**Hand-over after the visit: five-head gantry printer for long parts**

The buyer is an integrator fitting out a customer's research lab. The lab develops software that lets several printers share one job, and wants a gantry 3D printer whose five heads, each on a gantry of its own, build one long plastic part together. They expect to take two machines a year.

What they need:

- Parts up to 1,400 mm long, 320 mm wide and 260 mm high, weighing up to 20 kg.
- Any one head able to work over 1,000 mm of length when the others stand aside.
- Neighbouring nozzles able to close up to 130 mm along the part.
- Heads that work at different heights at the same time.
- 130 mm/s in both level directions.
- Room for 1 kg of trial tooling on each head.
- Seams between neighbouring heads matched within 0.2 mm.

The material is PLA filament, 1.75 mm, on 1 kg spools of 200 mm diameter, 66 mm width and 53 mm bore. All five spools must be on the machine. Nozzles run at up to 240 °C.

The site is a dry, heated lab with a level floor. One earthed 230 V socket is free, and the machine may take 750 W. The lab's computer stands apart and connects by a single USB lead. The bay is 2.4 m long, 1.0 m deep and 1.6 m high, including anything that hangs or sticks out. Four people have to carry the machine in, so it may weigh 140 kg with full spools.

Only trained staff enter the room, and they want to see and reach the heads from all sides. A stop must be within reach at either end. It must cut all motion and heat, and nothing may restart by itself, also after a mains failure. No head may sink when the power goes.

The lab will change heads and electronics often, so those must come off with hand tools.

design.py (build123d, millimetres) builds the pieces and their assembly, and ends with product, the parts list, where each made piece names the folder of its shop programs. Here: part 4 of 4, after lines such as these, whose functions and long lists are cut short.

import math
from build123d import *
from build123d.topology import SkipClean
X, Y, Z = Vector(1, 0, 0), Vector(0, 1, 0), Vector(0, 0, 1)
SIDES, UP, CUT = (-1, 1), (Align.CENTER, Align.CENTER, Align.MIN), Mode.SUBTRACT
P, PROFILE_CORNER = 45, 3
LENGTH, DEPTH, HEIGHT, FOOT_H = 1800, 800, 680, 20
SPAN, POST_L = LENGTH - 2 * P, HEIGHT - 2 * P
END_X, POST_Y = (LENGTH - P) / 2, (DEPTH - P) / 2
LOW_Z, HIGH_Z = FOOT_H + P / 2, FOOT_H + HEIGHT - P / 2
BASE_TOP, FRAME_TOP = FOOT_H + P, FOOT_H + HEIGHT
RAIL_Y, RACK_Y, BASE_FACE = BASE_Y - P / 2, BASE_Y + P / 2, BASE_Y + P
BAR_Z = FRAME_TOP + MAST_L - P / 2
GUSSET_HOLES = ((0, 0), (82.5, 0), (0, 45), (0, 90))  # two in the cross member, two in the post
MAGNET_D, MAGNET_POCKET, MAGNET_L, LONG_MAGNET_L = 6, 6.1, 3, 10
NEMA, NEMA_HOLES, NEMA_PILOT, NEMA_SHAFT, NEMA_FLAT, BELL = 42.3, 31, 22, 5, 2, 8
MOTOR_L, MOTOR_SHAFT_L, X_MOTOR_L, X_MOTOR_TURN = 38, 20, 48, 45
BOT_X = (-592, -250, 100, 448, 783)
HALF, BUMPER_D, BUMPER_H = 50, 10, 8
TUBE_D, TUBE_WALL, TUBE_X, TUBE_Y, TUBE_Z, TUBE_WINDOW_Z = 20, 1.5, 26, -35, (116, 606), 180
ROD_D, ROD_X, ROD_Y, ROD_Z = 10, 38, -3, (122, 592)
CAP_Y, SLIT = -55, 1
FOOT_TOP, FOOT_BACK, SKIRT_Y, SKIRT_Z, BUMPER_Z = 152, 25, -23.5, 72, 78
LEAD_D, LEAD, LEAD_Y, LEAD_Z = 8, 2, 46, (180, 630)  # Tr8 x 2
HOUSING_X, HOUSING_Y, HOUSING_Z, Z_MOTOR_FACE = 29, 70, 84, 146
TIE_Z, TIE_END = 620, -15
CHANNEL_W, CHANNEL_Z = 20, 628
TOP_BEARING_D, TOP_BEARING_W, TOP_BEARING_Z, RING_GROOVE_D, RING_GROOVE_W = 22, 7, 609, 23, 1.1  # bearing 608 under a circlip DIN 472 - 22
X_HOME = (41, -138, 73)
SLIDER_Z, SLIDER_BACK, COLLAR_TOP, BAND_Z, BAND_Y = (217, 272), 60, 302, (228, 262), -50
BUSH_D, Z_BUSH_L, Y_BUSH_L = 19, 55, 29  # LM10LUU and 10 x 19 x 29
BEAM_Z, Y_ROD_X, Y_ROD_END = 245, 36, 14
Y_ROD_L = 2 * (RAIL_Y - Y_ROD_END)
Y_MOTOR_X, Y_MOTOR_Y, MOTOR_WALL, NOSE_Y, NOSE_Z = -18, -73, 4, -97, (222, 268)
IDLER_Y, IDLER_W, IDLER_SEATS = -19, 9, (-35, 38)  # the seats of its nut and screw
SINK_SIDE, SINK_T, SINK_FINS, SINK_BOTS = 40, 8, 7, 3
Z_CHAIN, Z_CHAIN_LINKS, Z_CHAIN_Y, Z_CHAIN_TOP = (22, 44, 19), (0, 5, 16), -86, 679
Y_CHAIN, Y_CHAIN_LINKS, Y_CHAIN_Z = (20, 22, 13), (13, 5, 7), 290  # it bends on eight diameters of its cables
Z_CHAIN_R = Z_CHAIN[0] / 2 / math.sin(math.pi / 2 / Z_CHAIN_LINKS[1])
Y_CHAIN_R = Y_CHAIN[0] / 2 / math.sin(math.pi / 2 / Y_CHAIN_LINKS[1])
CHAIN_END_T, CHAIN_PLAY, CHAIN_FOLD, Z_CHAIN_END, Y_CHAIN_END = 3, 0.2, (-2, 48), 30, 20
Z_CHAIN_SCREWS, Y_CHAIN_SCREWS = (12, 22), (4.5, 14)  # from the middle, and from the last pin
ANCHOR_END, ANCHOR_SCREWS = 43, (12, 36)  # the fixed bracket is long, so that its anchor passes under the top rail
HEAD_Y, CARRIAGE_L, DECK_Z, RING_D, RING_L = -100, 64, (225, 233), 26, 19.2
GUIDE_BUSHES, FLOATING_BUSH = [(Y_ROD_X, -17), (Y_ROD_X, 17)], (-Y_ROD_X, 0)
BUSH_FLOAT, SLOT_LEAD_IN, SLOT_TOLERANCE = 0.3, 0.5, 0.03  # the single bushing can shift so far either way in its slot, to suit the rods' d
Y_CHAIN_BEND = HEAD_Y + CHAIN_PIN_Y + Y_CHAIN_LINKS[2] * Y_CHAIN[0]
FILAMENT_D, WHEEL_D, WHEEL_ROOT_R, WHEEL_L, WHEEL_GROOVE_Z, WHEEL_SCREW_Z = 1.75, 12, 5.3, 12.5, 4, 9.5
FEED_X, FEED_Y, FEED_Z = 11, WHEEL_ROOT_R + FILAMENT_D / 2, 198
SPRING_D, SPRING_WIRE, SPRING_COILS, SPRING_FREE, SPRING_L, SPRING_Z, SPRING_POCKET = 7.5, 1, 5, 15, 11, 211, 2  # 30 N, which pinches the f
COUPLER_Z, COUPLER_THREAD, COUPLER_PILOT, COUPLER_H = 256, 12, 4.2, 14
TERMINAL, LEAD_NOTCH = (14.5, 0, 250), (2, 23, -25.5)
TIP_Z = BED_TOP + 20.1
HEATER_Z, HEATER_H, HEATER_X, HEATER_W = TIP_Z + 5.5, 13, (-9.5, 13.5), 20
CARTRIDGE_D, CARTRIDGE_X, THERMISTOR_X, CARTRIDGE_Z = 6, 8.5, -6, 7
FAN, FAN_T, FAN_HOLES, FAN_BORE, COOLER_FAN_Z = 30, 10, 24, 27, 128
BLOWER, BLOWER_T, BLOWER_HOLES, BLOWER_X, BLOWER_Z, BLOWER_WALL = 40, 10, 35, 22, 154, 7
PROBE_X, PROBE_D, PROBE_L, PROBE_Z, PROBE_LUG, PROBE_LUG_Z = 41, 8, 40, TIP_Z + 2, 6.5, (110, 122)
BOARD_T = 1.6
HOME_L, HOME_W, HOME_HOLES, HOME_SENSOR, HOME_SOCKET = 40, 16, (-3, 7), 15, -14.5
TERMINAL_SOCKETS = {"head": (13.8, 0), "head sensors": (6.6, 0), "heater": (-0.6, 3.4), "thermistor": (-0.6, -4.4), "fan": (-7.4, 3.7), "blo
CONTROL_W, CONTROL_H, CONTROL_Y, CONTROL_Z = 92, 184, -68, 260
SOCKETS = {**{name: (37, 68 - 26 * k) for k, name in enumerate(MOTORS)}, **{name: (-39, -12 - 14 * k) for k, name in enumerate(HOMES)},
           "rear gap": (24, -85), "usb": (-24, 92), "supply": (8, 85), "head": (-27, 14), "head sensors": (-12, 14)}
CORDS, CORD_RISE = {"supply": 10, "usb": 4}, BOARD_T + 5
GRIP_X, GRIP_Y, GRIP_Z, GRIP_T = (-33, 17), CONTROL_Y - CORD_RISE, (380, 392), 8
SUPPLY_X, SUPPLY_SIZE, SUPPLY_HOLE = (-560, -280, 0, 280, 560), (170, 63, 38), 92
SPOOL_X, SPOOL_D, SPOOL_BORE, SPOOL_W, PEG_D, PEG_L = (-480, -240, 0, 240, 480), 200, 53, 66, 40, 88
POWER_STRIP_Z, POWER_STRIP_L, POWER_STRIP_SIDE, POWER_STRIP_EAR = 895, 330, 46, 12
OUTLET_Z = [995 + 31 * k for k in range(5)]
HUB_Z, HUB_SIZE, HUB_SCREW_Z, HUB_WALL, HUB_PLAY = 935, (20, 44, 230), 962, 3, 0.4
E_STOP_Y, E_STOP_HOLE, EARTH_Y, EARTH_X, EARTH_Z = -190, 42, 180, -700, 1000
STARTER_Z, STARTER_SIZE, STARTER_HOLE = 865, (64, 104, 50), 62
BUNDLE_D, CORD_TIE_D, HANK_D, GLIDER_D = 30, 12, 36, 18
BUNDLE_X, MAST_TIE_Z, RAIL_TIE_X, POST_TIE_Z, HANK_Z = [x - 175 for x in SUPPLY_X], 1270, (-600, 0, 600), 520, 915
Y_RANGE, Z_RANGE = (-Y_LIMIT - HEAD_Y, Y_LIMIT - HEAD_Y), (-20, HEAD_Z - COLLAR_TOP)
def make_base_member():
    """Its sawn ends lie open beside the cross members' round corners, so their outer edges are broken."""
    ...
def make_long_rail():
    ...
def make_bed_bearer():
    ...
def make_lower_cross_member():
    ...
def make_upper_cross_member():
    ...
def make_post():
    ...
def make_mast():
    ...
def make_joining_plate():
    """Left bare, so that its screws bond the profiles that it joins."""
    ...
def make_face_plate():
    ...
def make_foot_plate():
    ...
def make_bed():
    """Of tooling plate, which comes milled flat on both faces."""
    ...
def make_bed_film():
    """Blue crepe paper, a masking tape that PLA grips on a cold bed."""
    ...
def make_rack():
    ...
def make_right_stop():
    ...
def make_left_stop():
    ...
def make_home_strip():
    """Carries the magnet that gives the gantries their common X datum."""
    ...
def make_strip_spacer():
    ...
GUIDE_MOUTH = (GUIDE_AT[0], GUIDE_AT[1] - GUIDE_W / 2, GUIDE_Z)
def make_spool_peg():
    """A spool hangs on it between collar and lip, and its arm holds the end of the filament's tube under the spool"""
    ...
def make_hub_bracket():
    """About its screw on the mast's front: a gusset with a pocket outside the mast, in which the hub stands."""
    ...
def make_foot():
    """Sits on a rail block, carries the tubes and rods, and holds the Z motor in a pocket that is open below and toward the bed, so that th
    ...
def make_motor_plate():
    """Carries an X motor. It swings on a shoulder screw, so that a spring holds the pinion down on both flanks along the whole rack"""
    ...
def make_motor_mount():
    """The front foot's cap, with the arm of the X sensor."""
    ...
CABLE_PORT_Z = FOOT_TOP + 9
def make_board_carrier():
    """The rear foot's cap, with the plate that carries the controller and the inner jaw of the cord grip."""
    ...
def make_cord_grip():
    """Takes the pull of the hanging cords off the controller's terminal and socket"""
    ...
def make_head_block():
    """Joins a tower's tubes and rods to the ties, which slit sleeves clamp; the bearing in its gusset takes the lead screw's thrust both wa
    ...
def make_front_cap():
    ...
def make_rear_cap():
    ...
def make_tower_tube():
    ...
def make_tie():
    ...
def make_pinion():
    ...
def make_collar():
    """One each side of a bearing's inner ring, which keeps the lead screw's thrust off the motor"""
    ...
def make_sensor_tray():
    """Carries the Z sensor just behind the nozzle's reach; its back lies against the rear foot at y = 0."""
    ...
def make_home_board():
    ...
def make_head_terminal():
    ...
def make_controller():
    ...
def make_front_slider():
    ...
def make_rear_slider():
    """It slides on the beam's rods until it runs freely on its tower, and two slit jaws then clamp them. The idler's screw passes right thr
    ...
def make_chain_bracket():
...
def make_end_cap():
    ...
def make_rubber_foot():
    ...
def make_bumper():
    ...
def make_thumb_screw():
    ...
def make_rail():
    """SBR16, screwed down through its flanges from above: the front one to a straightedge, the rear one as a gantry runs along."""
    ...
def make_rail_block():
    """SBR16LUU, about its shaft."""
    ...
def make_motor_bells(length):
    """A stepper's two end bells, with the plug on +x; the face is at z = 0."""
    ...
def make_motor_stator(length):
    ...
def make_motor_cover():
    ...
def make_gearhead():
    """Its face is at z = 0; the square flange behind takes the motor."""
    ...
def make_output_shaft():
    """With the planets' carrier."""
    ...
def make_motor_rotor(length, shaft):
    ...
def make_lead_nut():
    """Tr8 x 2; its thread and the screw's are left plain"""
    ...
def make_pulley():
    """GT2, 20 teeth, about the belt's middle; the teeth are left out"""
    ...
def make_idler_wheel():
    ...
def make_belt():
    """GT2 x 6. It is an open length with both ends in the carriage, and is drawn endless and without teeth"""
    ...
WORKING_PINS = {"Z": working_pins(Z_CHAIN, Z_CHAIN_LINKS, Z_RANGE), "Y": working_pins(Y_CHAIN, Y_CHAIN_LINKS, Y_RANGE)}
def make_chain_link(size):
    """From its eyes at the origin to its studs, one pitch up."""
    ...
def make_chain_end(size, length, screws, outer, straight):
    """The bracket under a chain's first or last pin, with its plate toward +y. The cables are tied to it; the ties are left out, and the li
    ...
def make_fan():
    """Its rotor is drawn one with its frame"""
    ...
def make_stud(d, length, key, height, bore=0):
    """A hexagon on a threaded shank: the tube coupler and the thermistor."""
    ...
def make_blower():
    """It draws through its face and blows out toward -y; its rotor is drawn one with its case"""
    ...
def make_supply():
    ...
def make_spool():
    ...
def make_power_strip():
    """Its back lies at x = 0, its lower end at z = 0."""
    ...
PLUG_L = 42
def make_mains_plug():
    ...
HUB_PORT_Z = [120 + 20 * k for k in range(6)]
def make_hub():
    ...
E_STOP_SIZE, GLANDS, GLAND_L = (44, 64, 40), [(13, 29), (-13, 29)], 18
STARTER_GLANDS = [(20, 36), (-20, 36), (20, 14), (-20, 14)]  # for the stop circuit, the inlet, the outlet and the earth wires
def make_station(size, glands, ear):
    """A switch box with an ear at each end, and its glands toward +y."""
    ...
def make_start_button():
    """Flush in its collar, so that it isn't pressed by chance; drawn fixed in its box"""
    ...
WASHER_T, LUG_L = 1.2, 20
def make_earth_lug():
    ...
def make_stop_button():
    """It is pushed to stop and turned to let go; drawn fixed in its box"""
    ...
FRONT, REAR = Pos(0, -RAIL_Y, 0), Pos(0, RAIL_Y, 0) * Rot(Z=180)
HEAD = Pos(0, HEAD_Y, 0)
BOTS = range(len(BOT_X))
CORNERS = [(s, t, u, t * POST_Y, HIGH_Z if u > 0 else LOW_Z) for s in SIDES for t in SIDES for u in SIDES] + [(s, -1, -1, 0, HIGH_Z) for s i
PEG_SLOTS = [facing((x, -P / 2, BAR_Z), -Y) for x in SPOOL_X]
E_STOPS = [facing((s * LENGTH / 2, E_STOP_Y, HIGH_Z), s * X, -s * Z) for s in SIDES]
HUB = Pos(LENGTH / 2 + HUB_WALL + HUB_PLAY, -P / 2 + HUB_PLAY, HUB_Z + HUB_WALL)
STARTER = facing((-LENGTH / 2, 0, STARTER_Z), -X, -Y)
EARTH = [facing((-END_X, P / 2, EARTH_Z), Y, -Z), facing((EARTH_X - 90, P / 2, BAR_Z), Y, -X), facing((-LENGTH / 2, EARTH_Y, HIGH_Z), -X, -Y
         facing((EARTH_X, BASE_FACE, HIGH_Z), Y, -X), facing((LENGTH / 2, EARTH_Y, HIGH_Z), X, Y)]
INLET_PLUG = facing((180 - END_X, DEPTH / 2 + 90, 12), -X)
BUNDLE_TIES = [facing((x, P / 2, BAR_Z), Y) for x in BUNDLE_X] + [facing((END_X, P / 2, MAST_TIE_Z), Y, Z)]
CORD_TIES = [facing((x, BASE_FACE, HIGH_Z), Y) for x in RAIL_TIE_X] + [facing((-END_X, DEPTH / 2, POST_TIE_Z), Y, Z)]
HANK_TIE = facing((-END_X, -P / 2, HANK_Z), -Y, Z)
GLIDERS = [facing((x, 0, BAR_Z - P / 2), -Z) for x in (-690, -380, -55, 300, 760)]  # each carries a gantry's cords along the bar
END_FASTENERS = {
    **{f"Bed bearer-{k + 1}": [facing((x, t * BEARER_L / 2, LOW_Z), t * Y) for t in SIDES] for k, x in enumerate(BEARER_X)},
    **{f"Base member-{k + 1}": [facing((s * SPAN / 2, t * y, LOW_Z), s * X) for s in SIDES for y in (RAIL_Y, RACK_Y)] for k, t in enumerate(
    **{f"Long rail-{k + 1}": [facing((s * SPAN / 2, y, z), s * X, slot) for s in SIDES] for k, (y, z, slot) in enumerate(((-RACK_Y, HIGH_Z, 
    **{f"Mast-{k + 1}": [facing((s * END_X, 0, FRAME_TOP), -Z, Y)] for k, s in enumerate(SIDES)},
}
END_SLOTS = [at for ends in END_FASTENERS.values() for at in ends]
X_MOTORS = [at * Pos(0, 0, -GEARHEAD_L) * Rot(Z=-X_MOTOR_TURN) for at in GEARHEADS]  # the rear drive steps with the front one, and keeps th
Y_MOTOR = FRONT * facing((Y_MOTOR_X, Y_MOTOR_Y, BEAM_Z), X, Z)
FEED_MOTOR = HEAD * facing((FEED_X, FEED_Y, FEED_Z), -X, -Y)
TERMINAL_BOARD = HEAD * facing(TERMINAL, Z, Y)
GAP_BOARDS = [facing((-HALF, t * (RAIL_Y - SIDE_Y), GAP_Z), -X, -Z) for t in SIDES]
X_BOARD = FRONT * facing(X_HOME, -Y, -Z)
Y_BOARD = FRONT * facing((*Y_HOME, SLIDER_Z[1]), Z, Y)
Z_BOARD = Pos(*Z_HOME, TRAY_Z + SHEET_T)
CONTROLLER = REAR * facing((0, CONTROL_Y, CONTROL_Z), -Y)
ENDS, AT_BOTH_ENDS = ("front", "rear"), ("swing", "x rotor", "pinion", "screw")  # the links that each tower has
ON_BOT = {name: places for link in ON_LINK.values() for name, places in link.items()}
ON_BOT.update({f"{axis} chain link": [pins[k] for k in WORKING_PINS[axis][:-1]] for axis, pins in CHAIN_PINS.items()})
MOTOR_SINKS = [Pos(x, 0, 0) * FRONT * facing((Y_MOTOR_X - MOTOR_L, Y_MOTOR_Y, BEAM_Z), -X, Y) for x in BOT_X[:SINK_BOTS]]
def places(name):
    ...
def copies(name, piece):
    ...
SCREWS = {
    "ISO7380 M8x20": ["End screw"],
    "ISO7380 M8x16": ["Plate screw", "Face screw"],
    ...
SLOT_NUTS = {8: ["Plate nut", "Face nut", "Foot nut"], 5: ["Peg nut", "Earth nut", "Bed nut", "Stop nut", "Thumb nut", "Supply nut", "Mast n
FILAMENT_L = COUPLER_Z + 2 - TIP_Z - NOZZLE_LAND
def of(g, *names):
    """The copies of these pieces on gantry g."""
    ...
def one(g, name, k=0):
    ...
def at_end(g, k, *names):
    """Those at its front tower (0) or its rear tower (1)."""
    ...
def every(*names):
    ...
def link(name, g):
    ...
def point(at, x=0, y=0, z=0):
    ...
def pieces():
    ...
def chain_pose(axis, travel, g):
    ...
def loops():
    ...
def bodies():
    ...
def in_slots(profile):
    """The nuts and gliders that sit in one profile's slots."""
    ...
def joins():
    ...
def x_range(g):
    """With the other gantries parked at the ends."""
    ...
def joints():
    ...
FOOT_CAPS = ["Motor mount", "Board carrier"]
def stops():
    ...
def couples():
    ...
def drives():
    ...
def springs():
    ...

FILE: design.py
def put(copies, way=None, travel=40, **more):
    return {"put": list(copies), **({"from": list(way), "travel": travel} if way is not None else {}), **more}


def group(name, steps, way, travel):
    return [{"group": name, "steps": steps}, put([f"@{name}"], way, travel)]


def by_way(names, all_places, travel, axis=Z):
    """One step for each way in, which is the given axis of each copy."""
    ways = {}
    for name, at in zip(names, all_places):
        way = point(at, *axis) - at.position
        ways.setdefault(tuple(round(v, 4) + 0 for v in way), []).append(name)
    return [put(copies, way, travel) for way, copies in ways.items()]


def driven(name, travel=40):
    return by_way(every(name), places(name), travel)


def gantry_order(g):
    def fit(name, way=None, travel=40, only=slice(None)):
        """Along the piece's own z axis, unless a way is given."""
        n = len(ON_BOT[name])
        names, spots = of(g, name)[only], places(name)[g * n:(g + 1) * n][only]
        return [put(names, way, travel)] if way is not None else by_way(names, spots, travel)

    def motor(axis, way, k=0, more=()):
        return [put([one(g, f"{axis} motor {part}", k) for part in ("bells", "stator", "rotor")] + [one(g, name, k) for name in more], way, 80)]

    def first(name, k=0):
        return [put([one(g, name, k)])]

    def chain(axis, moving_screws, fixed_screws):
        """The brackets and their screws, then the links, whose leaves spring open over the studs."""
        links = of(g, f"{axis} chain link")
        brackets = fit(f"{axis} chain moving end", Z, 80) + moving_screws + fit(f"{axis} chain fixed end", Z, 80) + fixed_screws
        return brackets + [put(links[k::2], in_place="opened") for k in (0, 1)]

    def half(name, k):
        n = len(ON_BOT[name]) // 2
        return slice(k * n, (k + 1) * n)

    def fit_end(k, *names, **how):
        return [step for name in names for step in fit(name, only=half(name, k), **how)]

    steps = []
    for k, end in enumerate(ENDS):
        foot = first("Foot", k) + motor("Z", -Z, k) + fit_end(k, "Z motor screw", "Coupling", "Shaft screw", "Z stop screw", "Gap board", "Gap screw", "Foot magnet")
        foot += by_way(at_end(g, k, "Bumper"), ON_BOT["Bumper"][half("Bumper", k)], 40, -Z)
        if k:
            foot += fit("Sensor tray", -Y) + fit("Tray screw") + fit("Z home board") + fit("Z home screw")
        steps += group(link(f"{end} foot", g), foot, Z, 100)
    steps += fit("Block washer", travel=60) + fit("Block screw", travel=60) + fit("Z rod")

    lever = first("Lever") + [put(of(g, "Pinch bearing inner", "Pinch bearing outer"), Y, 15)] + fit("Pinch screw", travel=20)
    hot_end = first("Heater block") + fit("Heat break") + fit("Nozzle", -Z) + fit("Heater cartridge", -Y) + fit("Cartridge screw") + fit("Thermistor") + fit("Cooler")
    head = first("Carriage") + fit("Y bushing", -Y, only=slice(1)) + fit("Y bushing", Y, only=slice(1, 3)) + [put(of(g, "Circlip"), in_place="opened")]
    head += fit("Blower") + fit("Blower screw") + fit("Probe", -Z) + fit("Probe screw")
    head += motor("Feed", X) + fit("Feed motor screw") + fit("Sunk screw") + fit("Feed wheel", -X) + fit("Wheel screw")
    head += fit("Spring", Y, 4) + group(link("idler lever", g), lever, -X, 30) + fit("Pivot bush") + fit("Pivot screw")
    head += group(link("hot end", g), hot_end, -X, 40) + fit("Shroud", -X) + fit("Shroud screw") + fit("Fan") + fit("Fan screw")
    head += fit("Tube coupler") + fit("Head terminal") + fit("Terminal screw") + fit("Head magnet", -Z, 10)

    def bushings(k):
        return fit_end(k, "Z bushing", way=-Z, travel=60) + fit_end(k, "Z keeper", "Z keeper screw")

    rear = first("Rear slider") + bushings(1) + [put(of(g, "Idler hub", "Idler wheel"), -Z, 45)] + fit("Idler nut") + fit("Idler screw", travel=100)
    beam = first("Front slider") + bushings(0) + motor("Y", -X) + fit("Y motor washer") + fit("Y motor screw") + fit("Pulley", X) + fit("Pulley screw")
    beam += [put([f"Motor sink-{g + 1}"], -X, 20)] * (g < SINK_BOTS) + fit("Y home board") + fit("Y home screw") + fit("Y rod", travel=60)
    beam += group(link("print head", g), head, Y, 420) + group(link("idler end", g), rear, Y, 60) + [put(of(g, "Belt"), in_place="threaded")]
    beam += chain("Y", fit("Post screw", travel=20), fit("Lug screw", travel=20)) + fit("Chain bracket", -Y) + fit("Bracket screw")
    steps += group(link("cross beam", g), beam, Z, 520) + fit("Rod clamp screw", travel=50)
    steps += [put(of(g, "Lead screw", "Lead nut"), Z, 120)] + fit("Lead nut screw") + fit("Lead set screw") + fit("Tower tube", travel=160) + fit("Grommet", travel=15)

    for k, (end, cap, out) in enumerate(zip(ENDS, FOOT_CAPS, (-Y, Y))):
        swing = first("Motor plate", k) + motor("X", out, k, ("X motor cover", "Gearhead", "Output shaft")) + fit_end(k, "X motor screw", "Pinion", "Pinion screw")
        x_drive = first(cap) + fit_end(k, "Mesh spring", way=-Z, travel=10) + group(link(f"{end} x motor", g), swing, out, 40) + fit_end(k, "Shoulder screw", travel=50)
        steps += group(link(f"{end} x drive", g), x_drive, out, 40) + fit_end(k, "Foot cap screw")
    steps += fit("X home board", travel=4) + fit("X home screw") + fit("Controller") + fit("Controller screw") + fit("Cord grip", Y) + fit("Grip screw")

    lower, upper = slice(0, None, 2), slice(1, None, 2)
    top = first("Head block") + fit("Tie", travel=90) + fit("Head block", Y, 90, slice(1, 2)) + fit("Tie screw")
    top += [put(of(g, "Top bearing inner", "Top bearing outer"), Z, 40), put(of(g, "Bearing circlip"), in_place="opened")]
    steps += fit("Collar", Z, 50, lower) + group(link("portal top", g), top, Z, 60) + fit("Front cap", -Y) + fit("Rear cap", Y) + fit("Head cap screw")
    steps += fit("Collar", Z, 20, upper) + fit("Collar screw")
    return steps + chain("Z", fit("Z chain screw") + fit("Z chain nut", travel=20), fit("Anchor screw", travel=20))


def frame_order():
    def slide_in(names, way, travel=SPAN):
        return [put(names, way, travel)]

    def fasteners(profile):
        """They go in loose, slide into the next member's slot with their profile, and are tightened through its key holes."""
        start, ends = END_SLOTS.index(END_FASTENERS[profile][0]), END_FASTENERS[profile]
        return [step for name in ("End plate", "End screw") for step in by_way(every(name)[start:start + len(ends)], ends, 30)]

    def fitted(profile, way):
        """With its end fasteners, and its nuts, whose spring balls keep them where they are put."""
        nuts = in_slots(profile)
        return [put([profile])] + (slide_in(nuts, way) if nuts else []) + (fasteners(profile) if profile in END_FASTENERS else [])

    def plate(corner):
        return [put([f"Joining plate-{corner + 1}"], CORNERS[corner][0] * X)]

    def plate_screws(corner, holes=slice(None)):
        n = len(GUSSET_HOLES)
        return [put(every("Plate screw")[corner * n:(corner + 1) * n][holes], CORNERS[corner][0] * X)]

    base = [put(["Base member-1"])]
    for k, bearer in enumerate(every("Bed bearer")):
        base += group(f"bearer {k + 1}", fitted(bearer, Y), X, SPAN)
    base += slide_in(["Base member-2"], X) + slide_in(in_slots("Base member-1") + in_slots("Base member-2"), X) + fasteners("Base member-1") + fasteners("Base member-2")
    for member in every("Lower cross member"):
        base += slide_in([member], Y, DEPTH) + slide_in(in_slots(member), Y, DEPTH)
    base += [put(every("Rail", "Rack"), Z)] + driven("Track screw", 70) + driven("Track nut", 15) + driven("Rack screw", 50) + driven("Foot plate", 15) + [put(every("Rubber foot"), -Z, 20)]
    steps = group("base", base, Z, 50)
    steps += group("bed", [put(["Bed-1"])] + driven("Jack screw"), Z, 40) + driven("Bed screw") + [put(["Bed film-1"], Z)] + slide_in(every("Rail block"), X)
    steps += [put(every("Left stop", "Right stop", "Rear stop"), Z)] + driven("Stop screw") + driven("Stop magnet") + [put(["Face plate-1"], -Y)] + driven("Face screw")
    for g in BOTS:
        steps += gantry_order(g)

    # Each post and each end of the frame comes with its joining plates, and is screwed fast before the next goes on
    in_member, in_post = slice(2), slice(2, 4)
    for k, post in enumerate(every("Post")):
        steps += group(f"post {k + 1}", fitted(post, Z) + plate(2 * k) + plate_screws(2 * k, in_post), Z, 50) + plate_screws(2 * k, in_member)
    for k in range(2):
        corners, foot = (4 * k + 1, 4 * k + 3), len(CORNERS) - 2 + k
        end = fitted(f"Upper cross member-{k + 1}", Y) + group(f"mast {k + 1}", fitted(f"Mast-{k + 1}", Z), Y, DEPTH / 2 + P) + plate(foot) + plate_screws(foot)
        end += [step for corner in corners for step in plate(corner) + plate_screws(corner, in_member)]
        steps += group(f"frame end {k + 1}", end, Z, 150) + [step for corner in corners for step in plate_screws(corner, in_post)]
    bar = fitted("Long rail-3", X) + [put(every("Supply"), Z)] + driven("Supply screw") + driven("Spool peg") + driven("Peg washer", 100) + driven("Peg screw", 100) + driven("Spool coupler")
    steps += group("front top rail", fitted("Long rail-1", X), Y, DEPTH) + group("rear top rail", fitted("Long rail-2", X), Y, 3 * P) + group("overhead bar", bar, Z, 200) + driven("End cap")
    steps += [put(every("Strip spacer"), -Y, 20)] + group("datum", [put(["Home strip-1"])] + driven("Strip magnet"), -Y, 40) + driven("Thumb screw", 100)
    steps += [put([f"Stop station-{k + 1}", f"Stop button-{k + 1}"], s * X) for k, s in enumerate(SIDES)] + driven("Station screw")
    steps += [put(every("Starter", "Start button"), -X)] + driven("Starter screw") + driven("Earth lock washer") + driven("Earth lug") + driven("Earth screw")
    steps += driven("Bundle tie") + driven("Cord tie") + driven("Hank tie") + driven("Holder screw")
    steps += [put(["Power strip-1"], X)] + driven("Power strip screw") + driven("Mains plug") + [put(["Hub bracket-1"], -Y)] + driven("Hub screw") + [put(["Hub-1"], Z, 110)]
    return steps + [put(every("Spool"), path=[[0, 0, (SPOOL_BORE - PEG_D) / 2], [0, -PEG_L - 10, 0]])] + driven("Filament", HEIGHT) + [put(["Inlet plug-1"], Z)]


def cable(d, finish, corners, radius=None):
    """A cable along corners (body, point, and a radius if it must be tighter), each rounded as widely as its legs allow, up to the radius given."""
    radius, spots = radius or 5 * d, [Vector(corner[1]) for corner in corners]
    legs = [b - a for a, b in zip(spots, spots[1:])]
    ways = [leg.normalized() for leg in legs]
    turns = [0, *(math.tan(math.radians(a.get_angle(b)) / 2) for a, b in zip(ways, ways[1:])), 0]
    through = [(corners[0][0], spots[0], ways[0])]
    for k in range(1, len(legs)):
        room = min(legs[k - 1].length / (turns[k - 1] + turns[k] + 1e-9), legs[k].length / (turns[k] + turns[k + 1] + 1e-9))
        back = min(radius, room, *corners[k][2:]) * turns[k]
        through += [(corners[k][0], spots[k] - ways[k - 1] * back, ways[k - 1]), (corners[k][0], spots[k] + ways[k] * back, ways[k])]
    through.append((corners[-1][0], spots[-1], ways[-1]))
    kept = [a for a, b in zip(through, through[1:]) if (a[1] - b[1]).length > 2] + through[-1:]
    kept[0] = through[0]
    return {"d": d, "finish": finish, "through": [[body, [round(v, 2) for v in p], [round(v, 4) for v in way]] for body, p, way in kept]}


# Where the black cables and the filament tubes hang, (x, z) from the gliders and the spools down, and y where a tube swings out of the heads' plane
CABLE_DROPS = [[(-737, 1180), (-756, 995), (-815, 690), (-720, 600)], [(-427, 1175), (-468, 990), (-535, 590), (-420, 610), (-380, 720)],
               [(-100, 1165), (-90, 980), (-120, 610), (0, 715)], [(254, 1160), (280, 975), (272, 575), (345, 735)], [(865, 1230), (865, 740)]]
LAST_LOOP = [(490, 1180), (570, 1040), (660, 1220)]
GLIDER_RUN, FIRST_LOOP_RUN = 45, 200  # the cords' run each side of a glider; the first gantry goes furthest from its tie, and has the widest loop
TUBE_DROPS = [[(-620, 1120), (-660, 980, -130), (-755, 865, -190), (-990, 740, -270), (-1060, 765, -130), (-915, 805), (-700, 760), (-620, 690)], [(-320, 1110), (-462, 915), (-650, 665), (-250, 680)],
              [(-26, 1100), (-143, 905), (-310, 665), (100, 680)], [(300, 1000, -400), (222, 855, -300), (130, 665), (448, 680)],
              [(530, 995, -400), (453, 850, -300), (365, 665), (783, 680)]]
HANG_Y, LOOP_Z, COIL_Z, COIL_Y, LEAD_LANE, PLUG_H = 100, 1215, 168, -125, 19, BOARD_T + 7
GREY, BLACK = "#b9bdbd plastic", "black rubber"


def fixed(*spots):
    return [("frame", Vector(p)) for p in spots]


def in_tie(tie, d, radius=0, angle=0, along=0):
    """A place inside a tie, off its middle by radius at angle."""
    return point(tie, along, radius * math.cos(math.radians(angle)), holder_rise(d) + radius * math.sin(math.radians(angle)))


def gantry_cables(g):
    bot = Pos(BOT_X[g], 0, 0)

    def on(name, base, *spots):
        return [(link(name, g), point(bot * base, *p)) for p in spots]

    def socket(name, out, up=0):
        u, v = SOCKETS[name]
        return on("portal", CONTROLLER, (u, v, PLUG_H), (u, v, PLUG_H + out), *[(u, v + up, PLUG_H + out)] * bool(up))

    def to_front(name, out, x, z):
        """From a socket up behind the rear tower and into a tie."""
        behind = RAIL_Y - CAP_Y + 20
        return socket(name, out, CONTROL_H / 2 + 15 - SOCKETS[name][1]) + on("portal", Pos(), (x, behind, 490), (x, behind, TIE_Z + z))

    def through_chain(x, z, lane):
        top, down, low = Z_CHAIN_TOP + Z_CHAIN_R, Z_CHAIN_Y - 2 * Z_CHAIN_R, SLIDER_Z[1] + 5
        return (on("portal", FRONT, (x, CAP_Y - 2, TIE_Z + z), ((x + 2 * lane) / 3, Z_CHAIN_Y, TIE_Z + z), (lane, Z_CHAIN_Y, Z_CHAIN_TOP - 22), (lane, Z_CHAIN_Y, top), (lane, down, top))
                + on("beam", FRONT, (lane, down, low)))

    def to_head(lane, z, x):
        """Through the beam's chain, and across the head's front to x."""
        r, z, front = Y_CHAIN_R, Y_CHAIN_Z + z, 2 - CARRIAGE_L / 2
        far = Y_CHAIN_BEND + r
        return on("beam", FRONT, (lane, -20, SLIDER_Z[1] + 5), (r, 22, z)) + on("beam", Pos(), (r, far, z), (-r, far, z)) + on("head", HEAD, (-r, front, z), (x, front, z))

    def terminal(name, z):
        """A socket on the head's board, and the place over it at z."""
        return on("head", TERMINAL_BOARD, (*TERMINAL_SOCKETS[name], PLUG_H), (*TERMINAL_SOCKETS[name], z - TERMINAL[2]))

    def down_tube(x, z, out):
        return [(*corner, 14) for corner in on("portal", FRONT, (x, TUBE_Y, TIE_Z + z), (x, TUBE_Y + 3, TUBE_WINDOW_Z + 2))] + on("portal", FRONT, (x, out, TUBE_WINDOW_Z - 6))

    def coil(y, step, r, s, turns):
        """Spare lead, wound over the X motor."""
        square = [(-s * r, 1), (s * r, 1), (s * r, -1), (-s * r, -1)]
        return on("portal", FRONT, *[(square[k % 4][0] * 1.25, y + step * k / 4, COIL_Z + r * square[k % 4][1]) for k in range(1, 4 * turns + 1)])

    def over_foot(tower, x, z):
        return on("portal", tower, (x, -15, z), (x, 14, z))

    def to_z_motor(tower):
        plug = Z_MOTOR_FACE - MOTOR_L + 4.5
        return over_foot(tower, -11.5, FOOT_TOP + 5) + on("portal", tower, (4 - HALF, LEAD_Y - 6, FOOT_TOP + 8), (4 - HALF, LEAD_Y, plug), (-NEMA / 2 - 5, LEAD_Y, plug))

    def plug(name, motor, length, out):
        return on(name, motor, (NEMA / 2 + 5 + out, 0, 4.5 - length), (NEMA / 2 + 5, 0, 4.5 - length))

    def sensor(name, board, out):
        return on(name, board, (-HOME_L / 2 - out, 0, BOARD_T + 2.7), (-HOME_L / 2, 0, BOARD_T + 2.7))

    def lead(name, z, x, *spots):
        """From the head's board over to the notch in the deck, and down."""
        notch = LEAD_NOTCH[2] - 2.5
        return terminal(name, z) + on("head", HEAD, (x, notch, z), (x, notch, SPRING_Z - 5), *spots)

    def two_leads(d, corners):
        return [cable(d, finish, [(body, at + Vector(0.45, 0.3, 0.3) * (s * d)) for body, at in corners]) for s, finish in zip(SIDES, ("red plastic", "black plastic"))]

    heater_z, left, right = HEATER_Z + CARTRIDGE_Z, -TUBE_X, TUBE_X
    bar_top, supply = BAR_Z + P / 2 + 20, SUPPLY_X[g] - SUPPLY_SIZE[0] / 2

    def drop(side, start):
        """From its tie on the bar in a loop to its glider, which follows the gantry, and down to the rear tower."""
        way, lane = (1 if g == BOTS[-1] else -1), -side / 2 + 2.5
        runs = (GLIDER_RUN if g else FIRST_LOOP_RUN, GLIDER_RUN)
        near, far = (in_tie(GLIDERS[g], GLIDER_D, 2.5 - side / 2, 0, run * s * way) for s, run in zip(SIDES, runs))
        loop = [(x, HANG_Y + side, z) for x, z in LAST_LOOP] if way > 0 else [(start.X, start.Y + side, LOOP_Z), (near.X, near.Y, LOOP_Z)]
        hanging = fixed(start, *loop, near, far, *[(x, HANG_Y + side, z) for x, z in CABLE_DROPS[g]])
        hanging[-1] = (link("portal", g), hanging[-1][1])
        return hanging + on("portal", REAR, (lane, 70, CHANNEL_Z + 14), (lane, CAP_Y - 45, CHANNEL_Z + 8), (lane - 30, CAP_Y - 45, 500))

    def through_grip(name):
        u, v = SOCKETS[name]
        return on("portal", CONTROLLER, (u, GRIP_Z[1] - CONTROL_Z + 30, CORD_RISE), (u, v + 4, CORD_RISE))

    def in_bundle(k, radius, angle, along=0):
        return in_tie(BUNDLE_TIES[k], BUNDLE_D, radius, angle, along)

    usb, mains = (12.5, 110 + 22 * g), (11, 300 + 35 * g)
    port, mast_tie = point(HUB, HUB_SIZE[0] / 2, HUB_SIZE[1], HUB_PORT_Z[g + 1]), in_bundle(-1, *usb)
    guide = point(PEG_SLOTS[g] * Pos(GUIDE_MOUTH), 0, -COUPLER_H)
    outlet = Vector(-SPAN / 2 + POWER_STRIP_SIDE + PLUG_L, 0, OUTLET_Z[-1 - g])
    inlet, rise = Vector(SUPPLY_X[g] + SUPPLY_SIZE[0] / 2, 0, bar_top), outlet.X + 75 + 9 * g
    along_bar = in_bundle(g, *mains)
    return [
        cable(5, GREY, to_front("y", 26, left - 3, 3.5) + through_chain(left - 3, 3.5, -6) + on("beam", FRONT, (-8, -100, SLIDER_Z[1] + 5), (-12, Y_MOTOR_Y - 3, 318)) + plug("beam", Y_MOTOR, MOTOR_L, 47), 36),
        cable(4, GREY, to_front("feed", 20, left + 3, 3.5) + through_chain(left + 3, 3.5, -0.5) + to_head(-0.5, -5, 4.5)
              + on("head", HEAD, (4.5, 2 - CARRIAGE_L / 2, FEED_Z), (FEED_X + MOTOR_L - 4.5, -33, FEED_Z)) + plug("head", FEED_MOTOR, MOTOR_L, 0)[1:], 36),
        cable(4, GREY, to_front("head", 24, right + 2.5, 3) + through_chain(right + 2.5, 3, 10.5) + to_head(10.5, 5, TERMINAL[0]) + terminal("head", Y_CHAIN_Z + 5)[::-1], 36),
        cable(4, GREY, to_front("head sensors", 24, right - 2.5, 3) + through_chain(right - 2.5, 3, 5) + to_head(5, 0, TERMINAL[0]) + terminal("head sensors", Y_CHAIN_Z - 4)[::-1], 36),
        cable(3, GREY, to_front("y home", 14, left - 5, -1) + through_chain(left - 5, -1, -12.5) + on("beam", FRONT, (-12.5, 9, SLIDER_Z[1] + 5)) + sensor("beam", Y_BOARD, 9), 36),
        cable(4, "#d9a05b plastic", to_front("front x", 32, left - 1.5, -4.5) + down_tube(left - 1.5, -4.5, COIL_Y + 25) + coil(COIL_Y + 6, -5, 19, 1, 3) + plug("front swing", X_MOTORS[0], X_MOTOR_L, 16), 22),
        cable(4, "#e8e2d6 plastic", to_front("front z", 37, right + 2, -4) + down_tube(right + 2, -4, COIL_Y + 35) + coil(COIL_Y + 3, -5, 14.5, -1, 2)
              + on("portal", FRONT, (-11.5, COIL_Y + 30, FOOT_TOP + 5)) + to_z_motor(FRONT), 18),
        cable(3, GREY, to_front("x home", 18, right - 2.5, -4) + down_tube(right - 2.5, -4, -75) + on("portal", FRONT, (X_HOME[0], X_HOME[1] + 10, 150)) + sensor("portal", X_BOARD, 30)),
        cable(3, GREY, to_front("front gap", 22, left + 2.5, -4.5) + down_tube(left + 2.5, -4.5, -66) + on("portal", FRONT, (-HALF - 4, -62, 164)) + sensor("portal", GAP_BOARDS[0], 32)),
        cable(3, GREY, socket("rear gap", 14) + on("portal", REAR, (HALF + 4, CONTROL_Y - 20, 163)) + sensor("portal", GAP_BOARDS[1], 32)),
        cable(4, GREY, socket("rear x", 40) + on("portal", REAR, (0, -140, 175)) + plug("rear swing", X_MOTORS[1], X_MOTOR_L, 30)),
        cable(4, GREY, socket("rear z", 22) + on("portal", REAR, (-11.5, CONTROL_Y - 30, 200), (-11.5, CONTROL_Y - 30, CABLE_PORT_Z - 2)) + to_z_motor(REAR)),
        cable(3, GREY, socket("z home", 13) + on("portal", REAR, (11.5, CONTROL_Y - 21, 190), (11.5, CONTROL_Y - 21, CABLE_PORT_Z + 2)) + over_foot(REAR, 11.5, CABLE_PORT_Z + 2)
              + on("portal", REAR, (HALF - 3, 26, CABLE_PORT_Z + 6), (HALF + 12, 70, 150)) + sensor("portal", Z_BOARD, 9)),
        *two_leads(1.8, lead("heater", 270, 10, (CARTRIDGE_X, -LEAD_LANE, 180), (CARTRIDGE_X, -LEAD_LANE, heater_z), (CARTRIDGE_X, -HEATER_W / 2, heater_z))),
        *two_leads(1, lead("thermistor", 273, 17, (THERMISTOR_X, -LEAD_LANE - 1, 180), (THERMISTOR_X, -LEAD_LANE, heater_z), (THERMISTOR_X, -HEATER_W / 2 - 3, heater_z))),
        *two_leads(1, lead("fan", 265, 13.5, (-15, -LEAD_LANE, 185), (-22, -6, 165), (-22, -6, COOLER_FAN_Z + FAN / 2))),
        *two_leads(1, lead("blower", 265, 18.5, (BLOWER_X + 16, -LEAD_LANE, 178), (BLOWER_X + 16, -15, 166), (BLOWER_X + BLOWER_T, -15, 166))),
        cable(3, BLACK, lead("probe", 269, 21, (PROBE_X + 2, -LEAD_LANE - 1, 178), (PROBE_X, 0, 155), (PROBE_X, 0, PROBE_Z + PROBE_L))),
        cable(CORDS["supply"], BLACK, fixed((supply, 20, bar_top), (supply - 25, 30, bar_top), in_bundle(g, 0, 0, 25)) + drop(0, in_bundle(g, 0, 0, -50)) + through_grip("supply"), 55),
        cable(CORDS["usb"], BLACK, fixed(port, port + Y * (22 + 5 * g), mast_tie - Z * (75 - 8 * g), (mast_tie.X, mast_tie.Y, in_bundle(g, *usb).Z), in_bundle(g, *usb, END_X - 90 - BUNDLE_X[g]))
              + drop(14, in_bundle(g, *usb, -60)) + through_grip("usb"), 55),
        cable(6, BLACK, fixed(outlet, outlet + X * (50 + 9 * g), (rise, along_bar.Y, along_bar.Z), (inlet.X - 70, along_bar.Y, along_bar.Z), inlet + Vector(-20, 42, 0), inlet + Vector(30, 42, 0), inlet + X * 30, inlet), 50),
        cable(4, "white plastic", fixed(guide, guide - Z * 35) + [("frame", (x, y[0] if y else HEAD_Y, z), 60 if z < 800 else 150) for x, z, *y in TUBE_DROPS[g][:-1]]
              + [(link("portal", g), (TUBE_DROPS[g][-1][0], HEAD_Y, TUBE_DROPS[g][-1][1]))]
              + on("portal", HEAD, (0, 0, TIE_Z - 50)) + on("head", HEAD, (12, 50, 470), (0, 0, 330), (0, 0, COUPLER_Z + COUPLER_H)), 150),
    ]


def frame_cables():
    def gland(station, k, out=0):
        return point(E_STOPS[station], GLANDS[k][0], E_STOP_SIZE[1] / 2 + GLAND_L + out, GLANDS[k][1])

    def starter(k, out):
        return [point(STARTER, STARTER_GLANDS[k][0], STARTER_SIZE[1] / 2 + GLAND_L + rise, STARTER_GLANDS[k][1]) for rise in (0, out)]

    def lug(k, out):
        return [point(EARTH[k], LUG_L + along, 0, WASHER_T + 2.6) for along in (0, out)]

    def behind_rail(s, radius, angle):
        """Over a rear corner of the frame and down into the line of the rear top rail's ties."""
        line = in_tie(CORD_TIES[0], CORD_TIE_D, radius, angle)
        return [(s * (END_X - 42), line.Y, FRAME_TOP + 12), (s * (END_X - 110), line.Y, line.Z)]

    def to_rear(station):
        s = SIDES[station]
        return [gland(station, 1), gland(station, 1, 270), (s * (LENGTH / 2 + 25), 240, FRAME_TOP + 12), *behind_rail(s, 2, 90)]

    hank = []
    for k, (high, low, wide, lean) in enumerate(((1085, 770, 45, -45), (1060, 790, 36, 20), (1090, 760, 30, -10), (1040, 800, 55, -75), (1070, 775, 40, 5))):
        x, y = -END_X - 5, -32 - 8 * k
        down, up = ([in_tie(HANK_TIE, HANK_D, HANK_D / 2 - 4, 270 - s * (18 + 36 * k), 20 * s * t) for t in (1, -1)] for s in (1, -1))
        hank += [(x + lean - wide, y, high), (x + lean + wide, y, high), *down, (x + wide + 5, y - 4, low), (x - wide - 5, y - 4, low), *up]
    strip_end, post = (-SPAN / 2 + 28, 0, POWER_STRIP_Z), in_tie(CORD_TIES[-1], CORD_TIE_D)
    uplink, earth = point(HUB, HUB_SIZE[0] / 2, HUB_SIZE[1], HUB_PORT_Z[0]), "#9dbb2f plastic"
    return [
        cable(7, BLACK, fixed(*starter(1, 135), (-1000, 20, 1050), (-995, 20, 880), (-915, 60, 735), (-END_X - 10, post.Y + 4, FRAME_TOP + 35), post + Z * 100, (post.X, post.Y, 90),
                              point(INLET_PLUG, 0, 0, PLUG_L + 90), point(INLET_PLUG, 0, 0, PLUG_L)), 60),
        cable(7, BLACK, fixed(*starter(0, 100), (-985, -20, 1020), (-965, -45, 900), (-935, -55, 800), gland(0, 0, 85), gland(0, 0)), 60),
        cable(7, BLACK, fixed(*to_rear(0), *to_rear(1)[::-1])),
        cable(7, BLACK, fixed(*starter(2, 45), *hank[:-2], (-END_X, -90, 880), (-800, -60, 880), (-800, -40, 810), (strip_end[0], 0, 810), strip_end), 60),
        cable(3, earth, fixed(*starter(3, 14), *lug(0, 30)[::-1])),
        cable(3, earth, fixed(*lug(0, 18), (-END_X + 14, P / 2 + 16, EARTH_Z - LUG_L - 18), (-END_X + 14, P / 2 + 6, BAR_Z - 40), *lug(1, 40)[::-1])),
        cable(3, earth, fixed(*starter(3, 24), (-LENGTH / 2 - 14, 48, 955), (-LENGTH / 2 - 14, 70, 760), *lug(2, 30)[::-1])),
        cable(3, earth, fixed(*lug(2, 18), (-LENGTH / 2 - 10, EARTH_Y - LUG_L - 18, FRAME_TOP + 8), (-END_X + 32, BASE_FACE + 4, FRAME_TOP + 8), *lug(3, 50)[::-1])),
        cable(3, earth, fixed(*lug(3, 18), (EARTH_X - LUG_L - 18, BASE_FACE + 9, HIGH_Z - 20), in_tie(CORD_TIES[0], CORD_TIE_D, 4, 270, -50), *behind_rail(1, 4, 270)[::-1],
                              (LENGTH / 2 + 10, EARTH_Y + 62, FRAME_TOP + 8), *lug(4, 40)[::-1])),
        cable(5, "#8d9090 plastic", fixed(uplink, uplink + Y * 38, (946, 40, 1200), (946, -10, 1200), (905, -200, 880), (840, -372, 712), (846, -425, 480), (935, -430, 150), (945, -430, 3), (1000, -300, 3)), 80),
    ]


def show():
    first_layer, near, far, back = Z_RANGE[0] + 0.2, 0, 160, -60
    to, fro = [(near, far)[g % 2] for g in BOTS], [(far, near)[g % 2] for g in BOTS]
    parked = [x_range(g)[0] + 10 * (g + 1) for g in BOTS]
    stations = [(0, 0, 0, 0, 0), (1, back, to, first_layer, 0), (1.1, back, fro, first_layer, 120), (0.7, back - 110, fro, first_layer, 200),
                (1.1, back - 110, to, first_layer, 320), (1.4, parked, 0, 176, 320), (1.4, 0, 0, 0, 320)]
    steps, moves = 4, []
    for (_, *start), (seconds, *end) in zip(stations, stations[1:]):
        for k in range(1, steps + 1):
            move = {}
            for g in BOTS:
                a, b = ([v[g] if isinstance(v, list) else v for v in station] for station in (start, end))
                x, y, z, feed = (round(u + (v - u) * k / steps, 2) for u, v in zip(a, b))
                move.update({link("x", g): x, link("y", g): y, link("z", g): z, link("feed", g): feed, **chain_pose("Y", y, g), **chain_pose("Z", z, g)})
            moves.append({"move": move, "seconds": seconds / steps, "steady": True})
    return moves


if __name__ == "__main__":
    screw, slot_nut = {name: make_screw(name) for name in SCREWS}, {d: make_slot_nut(d) for d in SLOT_NUTS}
    bells, stator, rotor = make_motor_bells(MOTOR_L), make_motor_stator(MOTOR_L), make_motor_rotor(MOTOR_L, MOTOR_SHAFT_L)
    home_board, motor_sink, bumper = make_home_board(), make_motor_sink(), make_bumper()
    washer, spring, right_stop = make_sleeve(15, 5.3, WASHER_T), make_spring(), make_right_stop()
    magnet, long_magnet, coupler = make_sleeve(MAGNET_D, 0, MAGNET_L), make_sleeve(MAGNET_D, 0, LONG_MAGNET_L), make_stud(5, COUPLER_THREAD, 9, COUPLER_H, 4)
    assembly = Compound(children=[
        *copies("Base member", make_base_member()),  # Base member
        *copies("Bed bearer", make_bed_bearer()),  # Bed bearer
        *copies("Lower cross member", make_lower_cross_member()),  # Lower cross member
        *copies("Upper cross member", make_upper_cross_member()),  # Upper cross member
        *copies("Post", make_post()),  # Post
        *copies("Long rail", make_long_rail()),  # Long rail
        *copies("Mast", make_mast()),  # Mast
        *copies("End plate", make_end_plate()),  # End plate
        *copies("End screw", screw["ISO7380 M8x20"]),  # End screw
        *copies("Joining plate", make_joining_plate()),  # Joining plate
        *copies("Face plate", make_face_plate()),  # Face plate
        *copies("Plate nut", slot_nut[8]),  # Plate nut
        *copies("Plate screw", screw["ISO7380 M8x16"]),  # Plate screw
        *copies("Face nut", slot_nut[8]),  # Face nut
        *copies("Face screw", screw["ISO7380 M8x16"]),  # Face screw
        *copies("End cap", make_end_cap()),  # End cap
        *copies("Foot nut", slot_nut[8]),  # Foot nut
        *copies("Foot plate", make_foot_plate()),  # Foot plate
        *copies("Rubber foot", make_rubber_foot()),  # Rubber foot
        *copies("Rail", make_rail()),  # Rail
        *copies("Rack", make_rack()),  # Rack
        *copies("Track screw", screw["ISO4762 M5x60"]),  # Track screw
        *copies("Track nut", make_flange_nut()),  # Track nut
        *copies("Rack screw", screw["ISO4762 M5x35"]),  # Rack screw
        *copies("Bed", make_bed()),  # Bed
        *copies("Bed film", make_bed_film()),  # Bed film
        *copies("Bed nut", slot_nut[5]),  # Bed nut
        *copies("Bed screw", screw["ISO10642 M5x16"]),  # Bed screw
        *copies("Jack screw", screw["ISO4026 M6x8"]),  # Jack screw
        *copies("Left stop", make_left_stop()),  # Left stop
        *copies("Right stop", right_stop),  # Right stop
        *copies("Rear stop", right_stop),  # Rear stop
        *copies("Stop magnet", long_magnet),  # Stop magnet
        *copies("Stop nut", slot_nut[5]),  # Stop nut
        *copies("Stop screw", screw["ISO7380 M5x16"]),  # Stop screw
        *copies("Home strip", make_home_strip()),  # Home strip
        *copies("Strip magnet", magnet),  # Strip magnet
        *copies("Strip spacer", make_strip_spacer()),  # Strip spacer
        *copies("Thumb nut", slot_nut[5]),  # Thumb nut
        *copies("Thumb screw", make_thumb_screw()),  # Thumb screw
        *copies("Spool peg", make_spool_peg()),  # Spool peg
        *copies("Peg nut", slot_nut[5]),  # Peg nut
        *copies("Peg washer", washer),  # Peg washer
        *copies("Peg screw", screw["ISO7380 M5x16"]),  # Peg screw
        *copies("Spool coupler", coupler),  # Spool coupler

        *copies("Spool", make_spool()),  # Spool
        *copies("Supply", make_supply()),  # Supply
        *copies("Supply nut", slot_nut[5]),  # Supply nut
        *copies("Supply screw", screw["ISO7380 M5x12"]),  # Supply screw
        *copies("Power strip", make_power_strip()),  # Power strip
        *copies("Mains plug", make_mains_plug()),  # Mains plug
        *copies("Hub bracket", make_hub_bracket()),  # Hub bracket
        *copies("Hub", make_hub()),  # Hub
        *copies("Mast nut", slot_nut[5]),  # Mast nut
        *copies("Power strip screw", screw["ISO7380 M5x12"]),  # Power strip screw
        *copies("Hub screw", screw["ISO7380 M5x16"]),  # Hub screw
        *copies("Stop station", make_station(E_STOP_SIZE, GLANDS, E_STOP_HOLE)),  # Stop station
        *copies("Stop button", make_stop_button()),  # Stop button
        *copies("Station nut", slot_nut[5]),  # Station nut
        *copies("Station screw", screw["ISO7380 M5x12"]),  # Station screw
        *copies("Starter", make_station(STARTER_SIZE, STARTER_GLANDS, STARTER_HOLE)),  # Starter
        *copies("Start button", make_start_button()),  # Start button
        *copies("Starter nut", slot_nut[5]),  # Starter nut
        *copies("Starter screw", screw["ISO7380 M5x12"]),  # Starter screw
        *copies("Bundle tie", make_cable_holder(BUNDLE_D)),  # Bundle tie
        *copies("Cord tie", make_cable_holder(CORD_TIE_D)),  # Cord tie
        *copies("Hank tie", make_cable_holder(HANK_D)),  # Hank tie
        *copies("Holder nut", slot_nut[5]),  # Holder nut
        *copies("Holder screw", screw["ISO7380 M5x12"]),  # Holder screw
        *copies("Glider", make_cable_holder(GLIDER_D, glides=True)),  # Glider
        *copies("Earth nut", slot_nut[5]),  # Earth nut
        *copies("Earth lock washer", washer),  # Earth lock washer
        *copies("Earth lug", make_earth_lug()),  # Earth lug
        *copies("Earth screw", screw["ISO7380 M5x12"]),  # Earth screw
        *copies("Inlet plug", make_mains_plug()),  # Inlet plug
        *copies("Rail block", make_rail_block()),  # Rail block
        *copies("Foot", make_foot()),  # Foot
        *copies("Block washer", make_sleeve(10, 5.3, 1)),  # Block washer
        *copies("Block screw", screw["ISO4762 M5x20"]),  # Block screw
        *copies("Z stop screw", screw["TAPPING 4.2x19"]),  # Z stop screw
        *copies("Bumper", bumper),  # Bumper
        *copies("Gap board", home_board),  # Gap board
        *copies("Gap screw", screw["TAPPING 2.2x9.5"]),  # Gap screw
        *copies("Foot magnet", long_magnet),  # Foot magnet
        *copies("Z motor bells", bells),  # Z motor bells
        *copies("Z motor stator", stator),  # Z motor stator
        *copies("Z motor screw", screw["ISO4762 M3x8"]),  # Z motor screw
        *copies("Z rod", make_rod(ROD_D, ROD_Z[1] - ROD_Z[0])),  # Z rod
        *copies("Tower tube", make_tower_tube()),  # Tower tube
        *copies("Grommet", make_grommet()),  # Grommet
        *copies("Motor mount", make_motor_mount()),  # Motor mount
        *copies("Shoulder screw", make_shoulder_screw()),  # Shoulder screw
        *copies("Mesh spring", spring),  # Mesh spring
        *copies("Motor plate", make_motor_plate()),  # Motor plate
        *copies("Gearhead", make_gearhead()),  # Gearhead
        *copies("X motor bells", make_motor_bells(X_MOTOR_L)),  # X motor bells
        *copies("X motor stator", make_motor_stator(X_MOTOR_L)),  # X motor stator
        *copies("X motor cover", make_motor_cover()),  # X motor cover
        *copies("X motor screw", screw["ISO4762 M3x10"]),  # X motor screw
        *copies("X home board", home_board),  # X home board
        *copies("X home screw", screw["TAPPING 2.2x9.5"]),  # X home screw
        *copies("Board carrier", make_board_carrier()),  # Board carrier
        *copies("Foot cap screw", screw["TAPPING 4.2x38"]),  # Foot cap screw
        *copies("Controller", make_controller()),  # Controller
        *copies("Controller screw", screw["TAPPING 2.9x13"]),  # Controller screw
        *copies("Cord grip", make_cord_grip()),  # Cord grip
        *copies("Grip screw", screw["TAPPING 4.2x19"]),  # Grip screw
        *copies("Sensor tray", make_sensor_tray()),  # Sensor tray
        *copies("Tray screw", screw["TAPPING 2.9x13"]),  # Tray screw
        *copies("Z home board", home_board),  # Z home board
        *copies("Z home screw", screw["ISO4762 M2x4"]),  # Z home screw
        *copies("Head block", make_head_block()),  # Head block
        *copies("Tie", make_tie()),  # Tie
        *copies("Tie screw", screw["TAPPING 4.2x19"]),  # Tie screw
        *copies("Top bearing outer", make_sleeve(TOP_BEARING_D, 12.7, TOP_BEARING_W)),  # Top bearing outer
        *copies("Bearing circlip", make_bore_circlip()),  # Bearing circlip
        *copies("Front cap", make_front_cap()),  # Front cap
        *copies("Rear cap", make_rear_cap()),  # Rear cap
        *copies("Head cap screw", screw["TAPPING 4.2x38"]),  # Head cap screw
        *copies("Z chain fixed end", make_chain_end(Z_CHAIN, ANCHOR_END, ANCHOR_SCREWS, False, WORKING_PINS["Z"][0])),  # Z chain fixed end
        *copies("Anchor screw", screw["TAPPING 2.9x13"]),  # Anchor screw
        *copies("X motor rotor", make_motor_rotor(X_MOTOR_L, MOTOR_SHAFT_L)),  # X motor rotor
        *copies("Output shaft", make_output_shaft()),  # Output shaft
        *copies("Pinion", make_pinion()),  # Pinion
        *copies("Pinion screw", screw["ISO4026 M4x6"]),  # Pinion screw
        *copies("Z motor rotor", rotor),  # Z motor rotor
        *copies("Coupling", make_coupling()),  # Coupling
        *copies("Shaft screw", screw["ISO4026 M4x8"]),  # Shaft screw
        *copies("Lead set screw", screw["ISO4026 M4x6"]),  # Lead set screw
        *copies("Lead screw", make_lead_screw()),  # Lead screw
        *copies("Top bearing inner", make_sleeve(12.6, LEAD_D, TOP_BEARING_W)),  # Top bearing inner
        *copies("Collar", make_collar()),  # Collar
        *copies("Collar screw", make_point_screw()),  # Collar screw
        *copies("Front slider", make_front_slider()),  # Front slider
        *copies("Rear slider", make_rear_slider()),  # Rear slider
        *copies("Z bushing", make_sleeve(BUSH_D, ROD_D + 0.04, Z_BUSH_L)),  # Z bushing
        *copies("Z keeper", washer),  # Z keeper
        *copies("Z keeper screw", screw["TAPPING 4.2x13"]),  # Z keeper screw
        *copies("Y rod", make_rod(ROD_D, Y_ROD_L)),  # Y rod
        *copies("Rod clamp screw", screw["TAPPING 4.2x38"]),  # Rod clamp screw
        *copies("Lead nut", make_lead_nut()),  # Lead nut
        *copies("Lead nut screw", screw["TAPPING 2.9x13"]),  # Lead nut screw
        *copies("Y motor bells", bells),  # Y motor bells
        *copies("Y motor stator", stator),  # Y motor stator
        *copies("Y motor washer", make_sleeve(7, 3.2, 0.5)),  # Y motor washer
        *copies("Y motor screw", screw["ISO4762 M3x8"]),  # Y motor screw
        *copies("Idler hub", make_sleeve(8, 5.02, IDLER_W)),  # Idler hub
        *copies("Idler nut", make_lock_nut(5)),  # Idler nut
        *copies("Idler screw", screw["ISO4762 M5x80"]),  # Idler screw
        *copies("Belt", make_belt()),  # Belt
        *copies("Chain bracket", make_chain_bracket()),  # Chain bracket
        *copies("Bracket screw", screw["TAPPING 4.2x19"]),  # Bracket screw
        *copies("Z chain screw", screw["ISO7380 M3x16"]),  # Z chain screw
        *copies("Z chain nut", make_lock_nut(3)),  # Z chain nut
        *copies("Y home board", home_board),  # Y home board
        *copies("Y home screw", screw["TAPPING 2.2x9.5"]),  # Y home screw
        *copies("Z chain moving end", make_chain_end(Z_CHAIN, Z_CHAIN_END, Z_CHAIN_SCREWS, True, sum(Z_CHAIN_LINKS) - WORKING_PINS["Z"][-1])),  # Z chain moving end
        *copies("Y chain fixed end", make_chain_end(Y_CHAIN, Y_CHAIN_END, Y_CHAIN_SCREWS, False, WORKING_PINS["Y"][0])),  # Y chain fixed end
        *copies("Lug screw", screw["TAPPING 2.9x13"]),  # Lug screw
        *copies("Y motor rotor", rotor),  # Y motor rotor
        *copies("Pulley", make_pulley()),  # Pulley
        *copies("Pulley screw", screw["ISO4026 M3x6"]),  # Pulley screw
        *copies("Idler wheel", make_idler_wheel()),  # Idler wheel
        *copies("Carriage", make_carriage()),  # Carriage
        *copies("Y bushing", make_y_bushing()),  # Y bushing
        *copies("Circlip", make_circlip()),  # Circlip
        *copies("Head magnet", magnet),  # Head magnet
        *copies("Feed motor bells", bells),  # Feed motor bells
        *copies("Feed motor stator", stator),  # Feed motor stator
        *copies("Feed motor screw", screw["ISO4762 M3x8"]),  # Feed motor screw
        *copies("Sunk screw", screw["ISO10642 M3x8"]),  # Sunk screw
        *copies("Pivot bush", make_pivot_bush()),  # Pivot bush
        *copies("Pivot screw", screw["ISO4762 M3x25"]),  # Pivot screw
        *copies("Spring", spring),  # Spring
        *copies("Cooler", make_cooler()),  # Cooler
        *copies("Heat break", make_heat_break()),  # Heat break
        *copies("Heater block", make_heater_block()),  # Heater block
        *copies("Nozzle", make_nozzle()),  # Nozzle
        *copies("Heater cartridge", make_sleeve(CARTRIDGE_D, 0, HEATER_W)),  # Heater cartridge
        *copies("Cartridge screw", screw["ISO4026 M3x4"]),  # Cartridge screw
        *copies("Thermistor", make_stud(3, 6, 5, 3)),  # Thermistor
        *copies("Shroud", make_shroud()),  # Shroud
        *copies("Shroud screw", screw["TAPPING 2.9x25"]),  # Shroud screw
        *copies("Fan", make_fan()),  # Fan
        *copies("Fan screw", screw["TAPPING 2.9x19"]),  # Fan screw
        *copies("Blower", make_blower()),  # Blower
        *copies("Blower screw", screw["TAPPING 2.2x16"]),  # Blower screw
        *copies("Probe", make_rod(PROBE_D, PROBE_L)),  # Probe
        *copies("Probe screw", screw["TAPPING 2.9x13"]),  # Probe screw
        *copies("Tube coupler", coupler),  # Tube coupler
        *copies("Filament", make_sleeve(FILAMENT_D, 0, FILAMENT_L)),  # Filament
        *copies("Head terminal", make_head_terminal()),  # Head terminal
        *copies("Terminal screw", screw["TAPPING 2.9x13"]),  # Terminal screw
        *copies("Y chain moving end", make_chain_end(Y_CHAIN, Y_CHAIN_END, Y_CHAIN_SCREWS, True, sum(Y_CHAIN_LINKS) - WORKING_PINS["Y"][-1])),  # Y chain moving end
        *copies("Post screw", screw["TAPPING 2.9x13"]),  # Post screw
        *copies("Feed motor rotor", rotor),  # Feed motor rotor
        *copies("Feed wheel", make_feed_wheel()),  # Feed wheel
        *copies("Wheel screw", screw["ISO4026 M3x4"]),  # Wheel screw
        *copies("Lever", make_lever()),  # Lever
        *copies("Pinch screw", screw["TAPPING 2.9x13"]),  # Pinch screw
        *copies("Pinch bearing inner", make_sleeve(5.2, 3, 4)),  # Pinch bearing inner
        *copies("Pinch bearing outer", make_sleeve(10, 5.3, 4)),  # Pinch bearing outer
        *copies("Z chain link", make_chain_link(Z_CHAIN)),  # Z chain link
        *copies("Y chain link", make_chain_link(Y_CHAIN)),  # Y chain link
        *[at * motor_sink for at in MOTOR_SINKS],  # Motor sink
    ])

    product = {
        "name": "Five-gantry filament printer",
        "yearly": 2,
        "pieces": pieces(),
        "bodies": bodies(),
        "joins": joins(),
        "joints": joints(),
        "stops": stops(),
        "couples": couples(),
        "drives": drives(),  # a testbed, open on all sides: the stop buttons are its only guard
        "tools": [{"on": one(g, "Nozzle"), "at": [x, HEAD_Y, TIP_Z], "payload_kg": 1} for g, x in enumerate(BOT_X)],
        "springs": springs(),
        "loops": loops(),
        # 230 V, 4 A: a fused plug, the starter, the fused power strip. The starter holds itself in through both stop stations: a pressed button or a mains dip drops it and cuts every
        # motor and heater, and nothing runs again until the start button is pressed. Earth wires go from the starter to each profile that carries mains; ridged nuts bond the rest.
        # 24 V, 6.3 A a gantry, of which it draws 4: its own sealed supply, the thick black cable, a 5 A fuse on its controller, and a 3 A fuse for the head.
        # Each controller: six DRV8825 drivers set to 1.5 A (front and rear X, front and rear Z, Y and feed), each with a four-core cable; two switches in series for the 40 W heater
        # and one each for fan and blower, on the head's power cable; guarded inputs for thermistor and bed probe, on a cable of their own; five inputs with three-core cables for
        # the Hall switches, at 3.3 V, 3 mA each; and an input that watches the 24 V, so that a stop ends the job and calls for homing.
        # Homing: from the left, each gantry closes up until its two gap boards find the stops or its neighbour, which squares it; the others then take their datum from the strip.
        # The probe sets the nozzle's height, levels the beam by its two motors and maps the bed.
        # 5 V, 0.12 A a gantry: USB from the hub feeds the RP2040 module, which so stays alive after a stop. The grey lead goes to the coordinating computer.
        # A cable with several cores is drawn as one, and ends at its keyed socket without its plug
        "cables": [c for g in BOTS for c in gantry_cables(g)] + frame_cables(),
        "order": frame_order(),
        "show": show(),
        "tolerances": {"Carriage": {"features": [{"at": [x, y, BEAM_Z], "size": "H7"} for x, y in GUIDE_BUSHES]
                                    + [{"at": [*FLOATING_BUSH, BEAM_Z + s * BUSH_SLOT_W / 2], "place": SLOT_TOLERANCE} for s in SIDES]}},  # the bushings' seats, and the flats of the slot
        "carries": [{"on": ["Bed-1"], "newtons": 200}],  # the print, through the film
        "spec": {"grams": 105000, "volts": 230, "watts": 750, "hot": {name: 240 for name in every("Heater cartridge")}},
    }
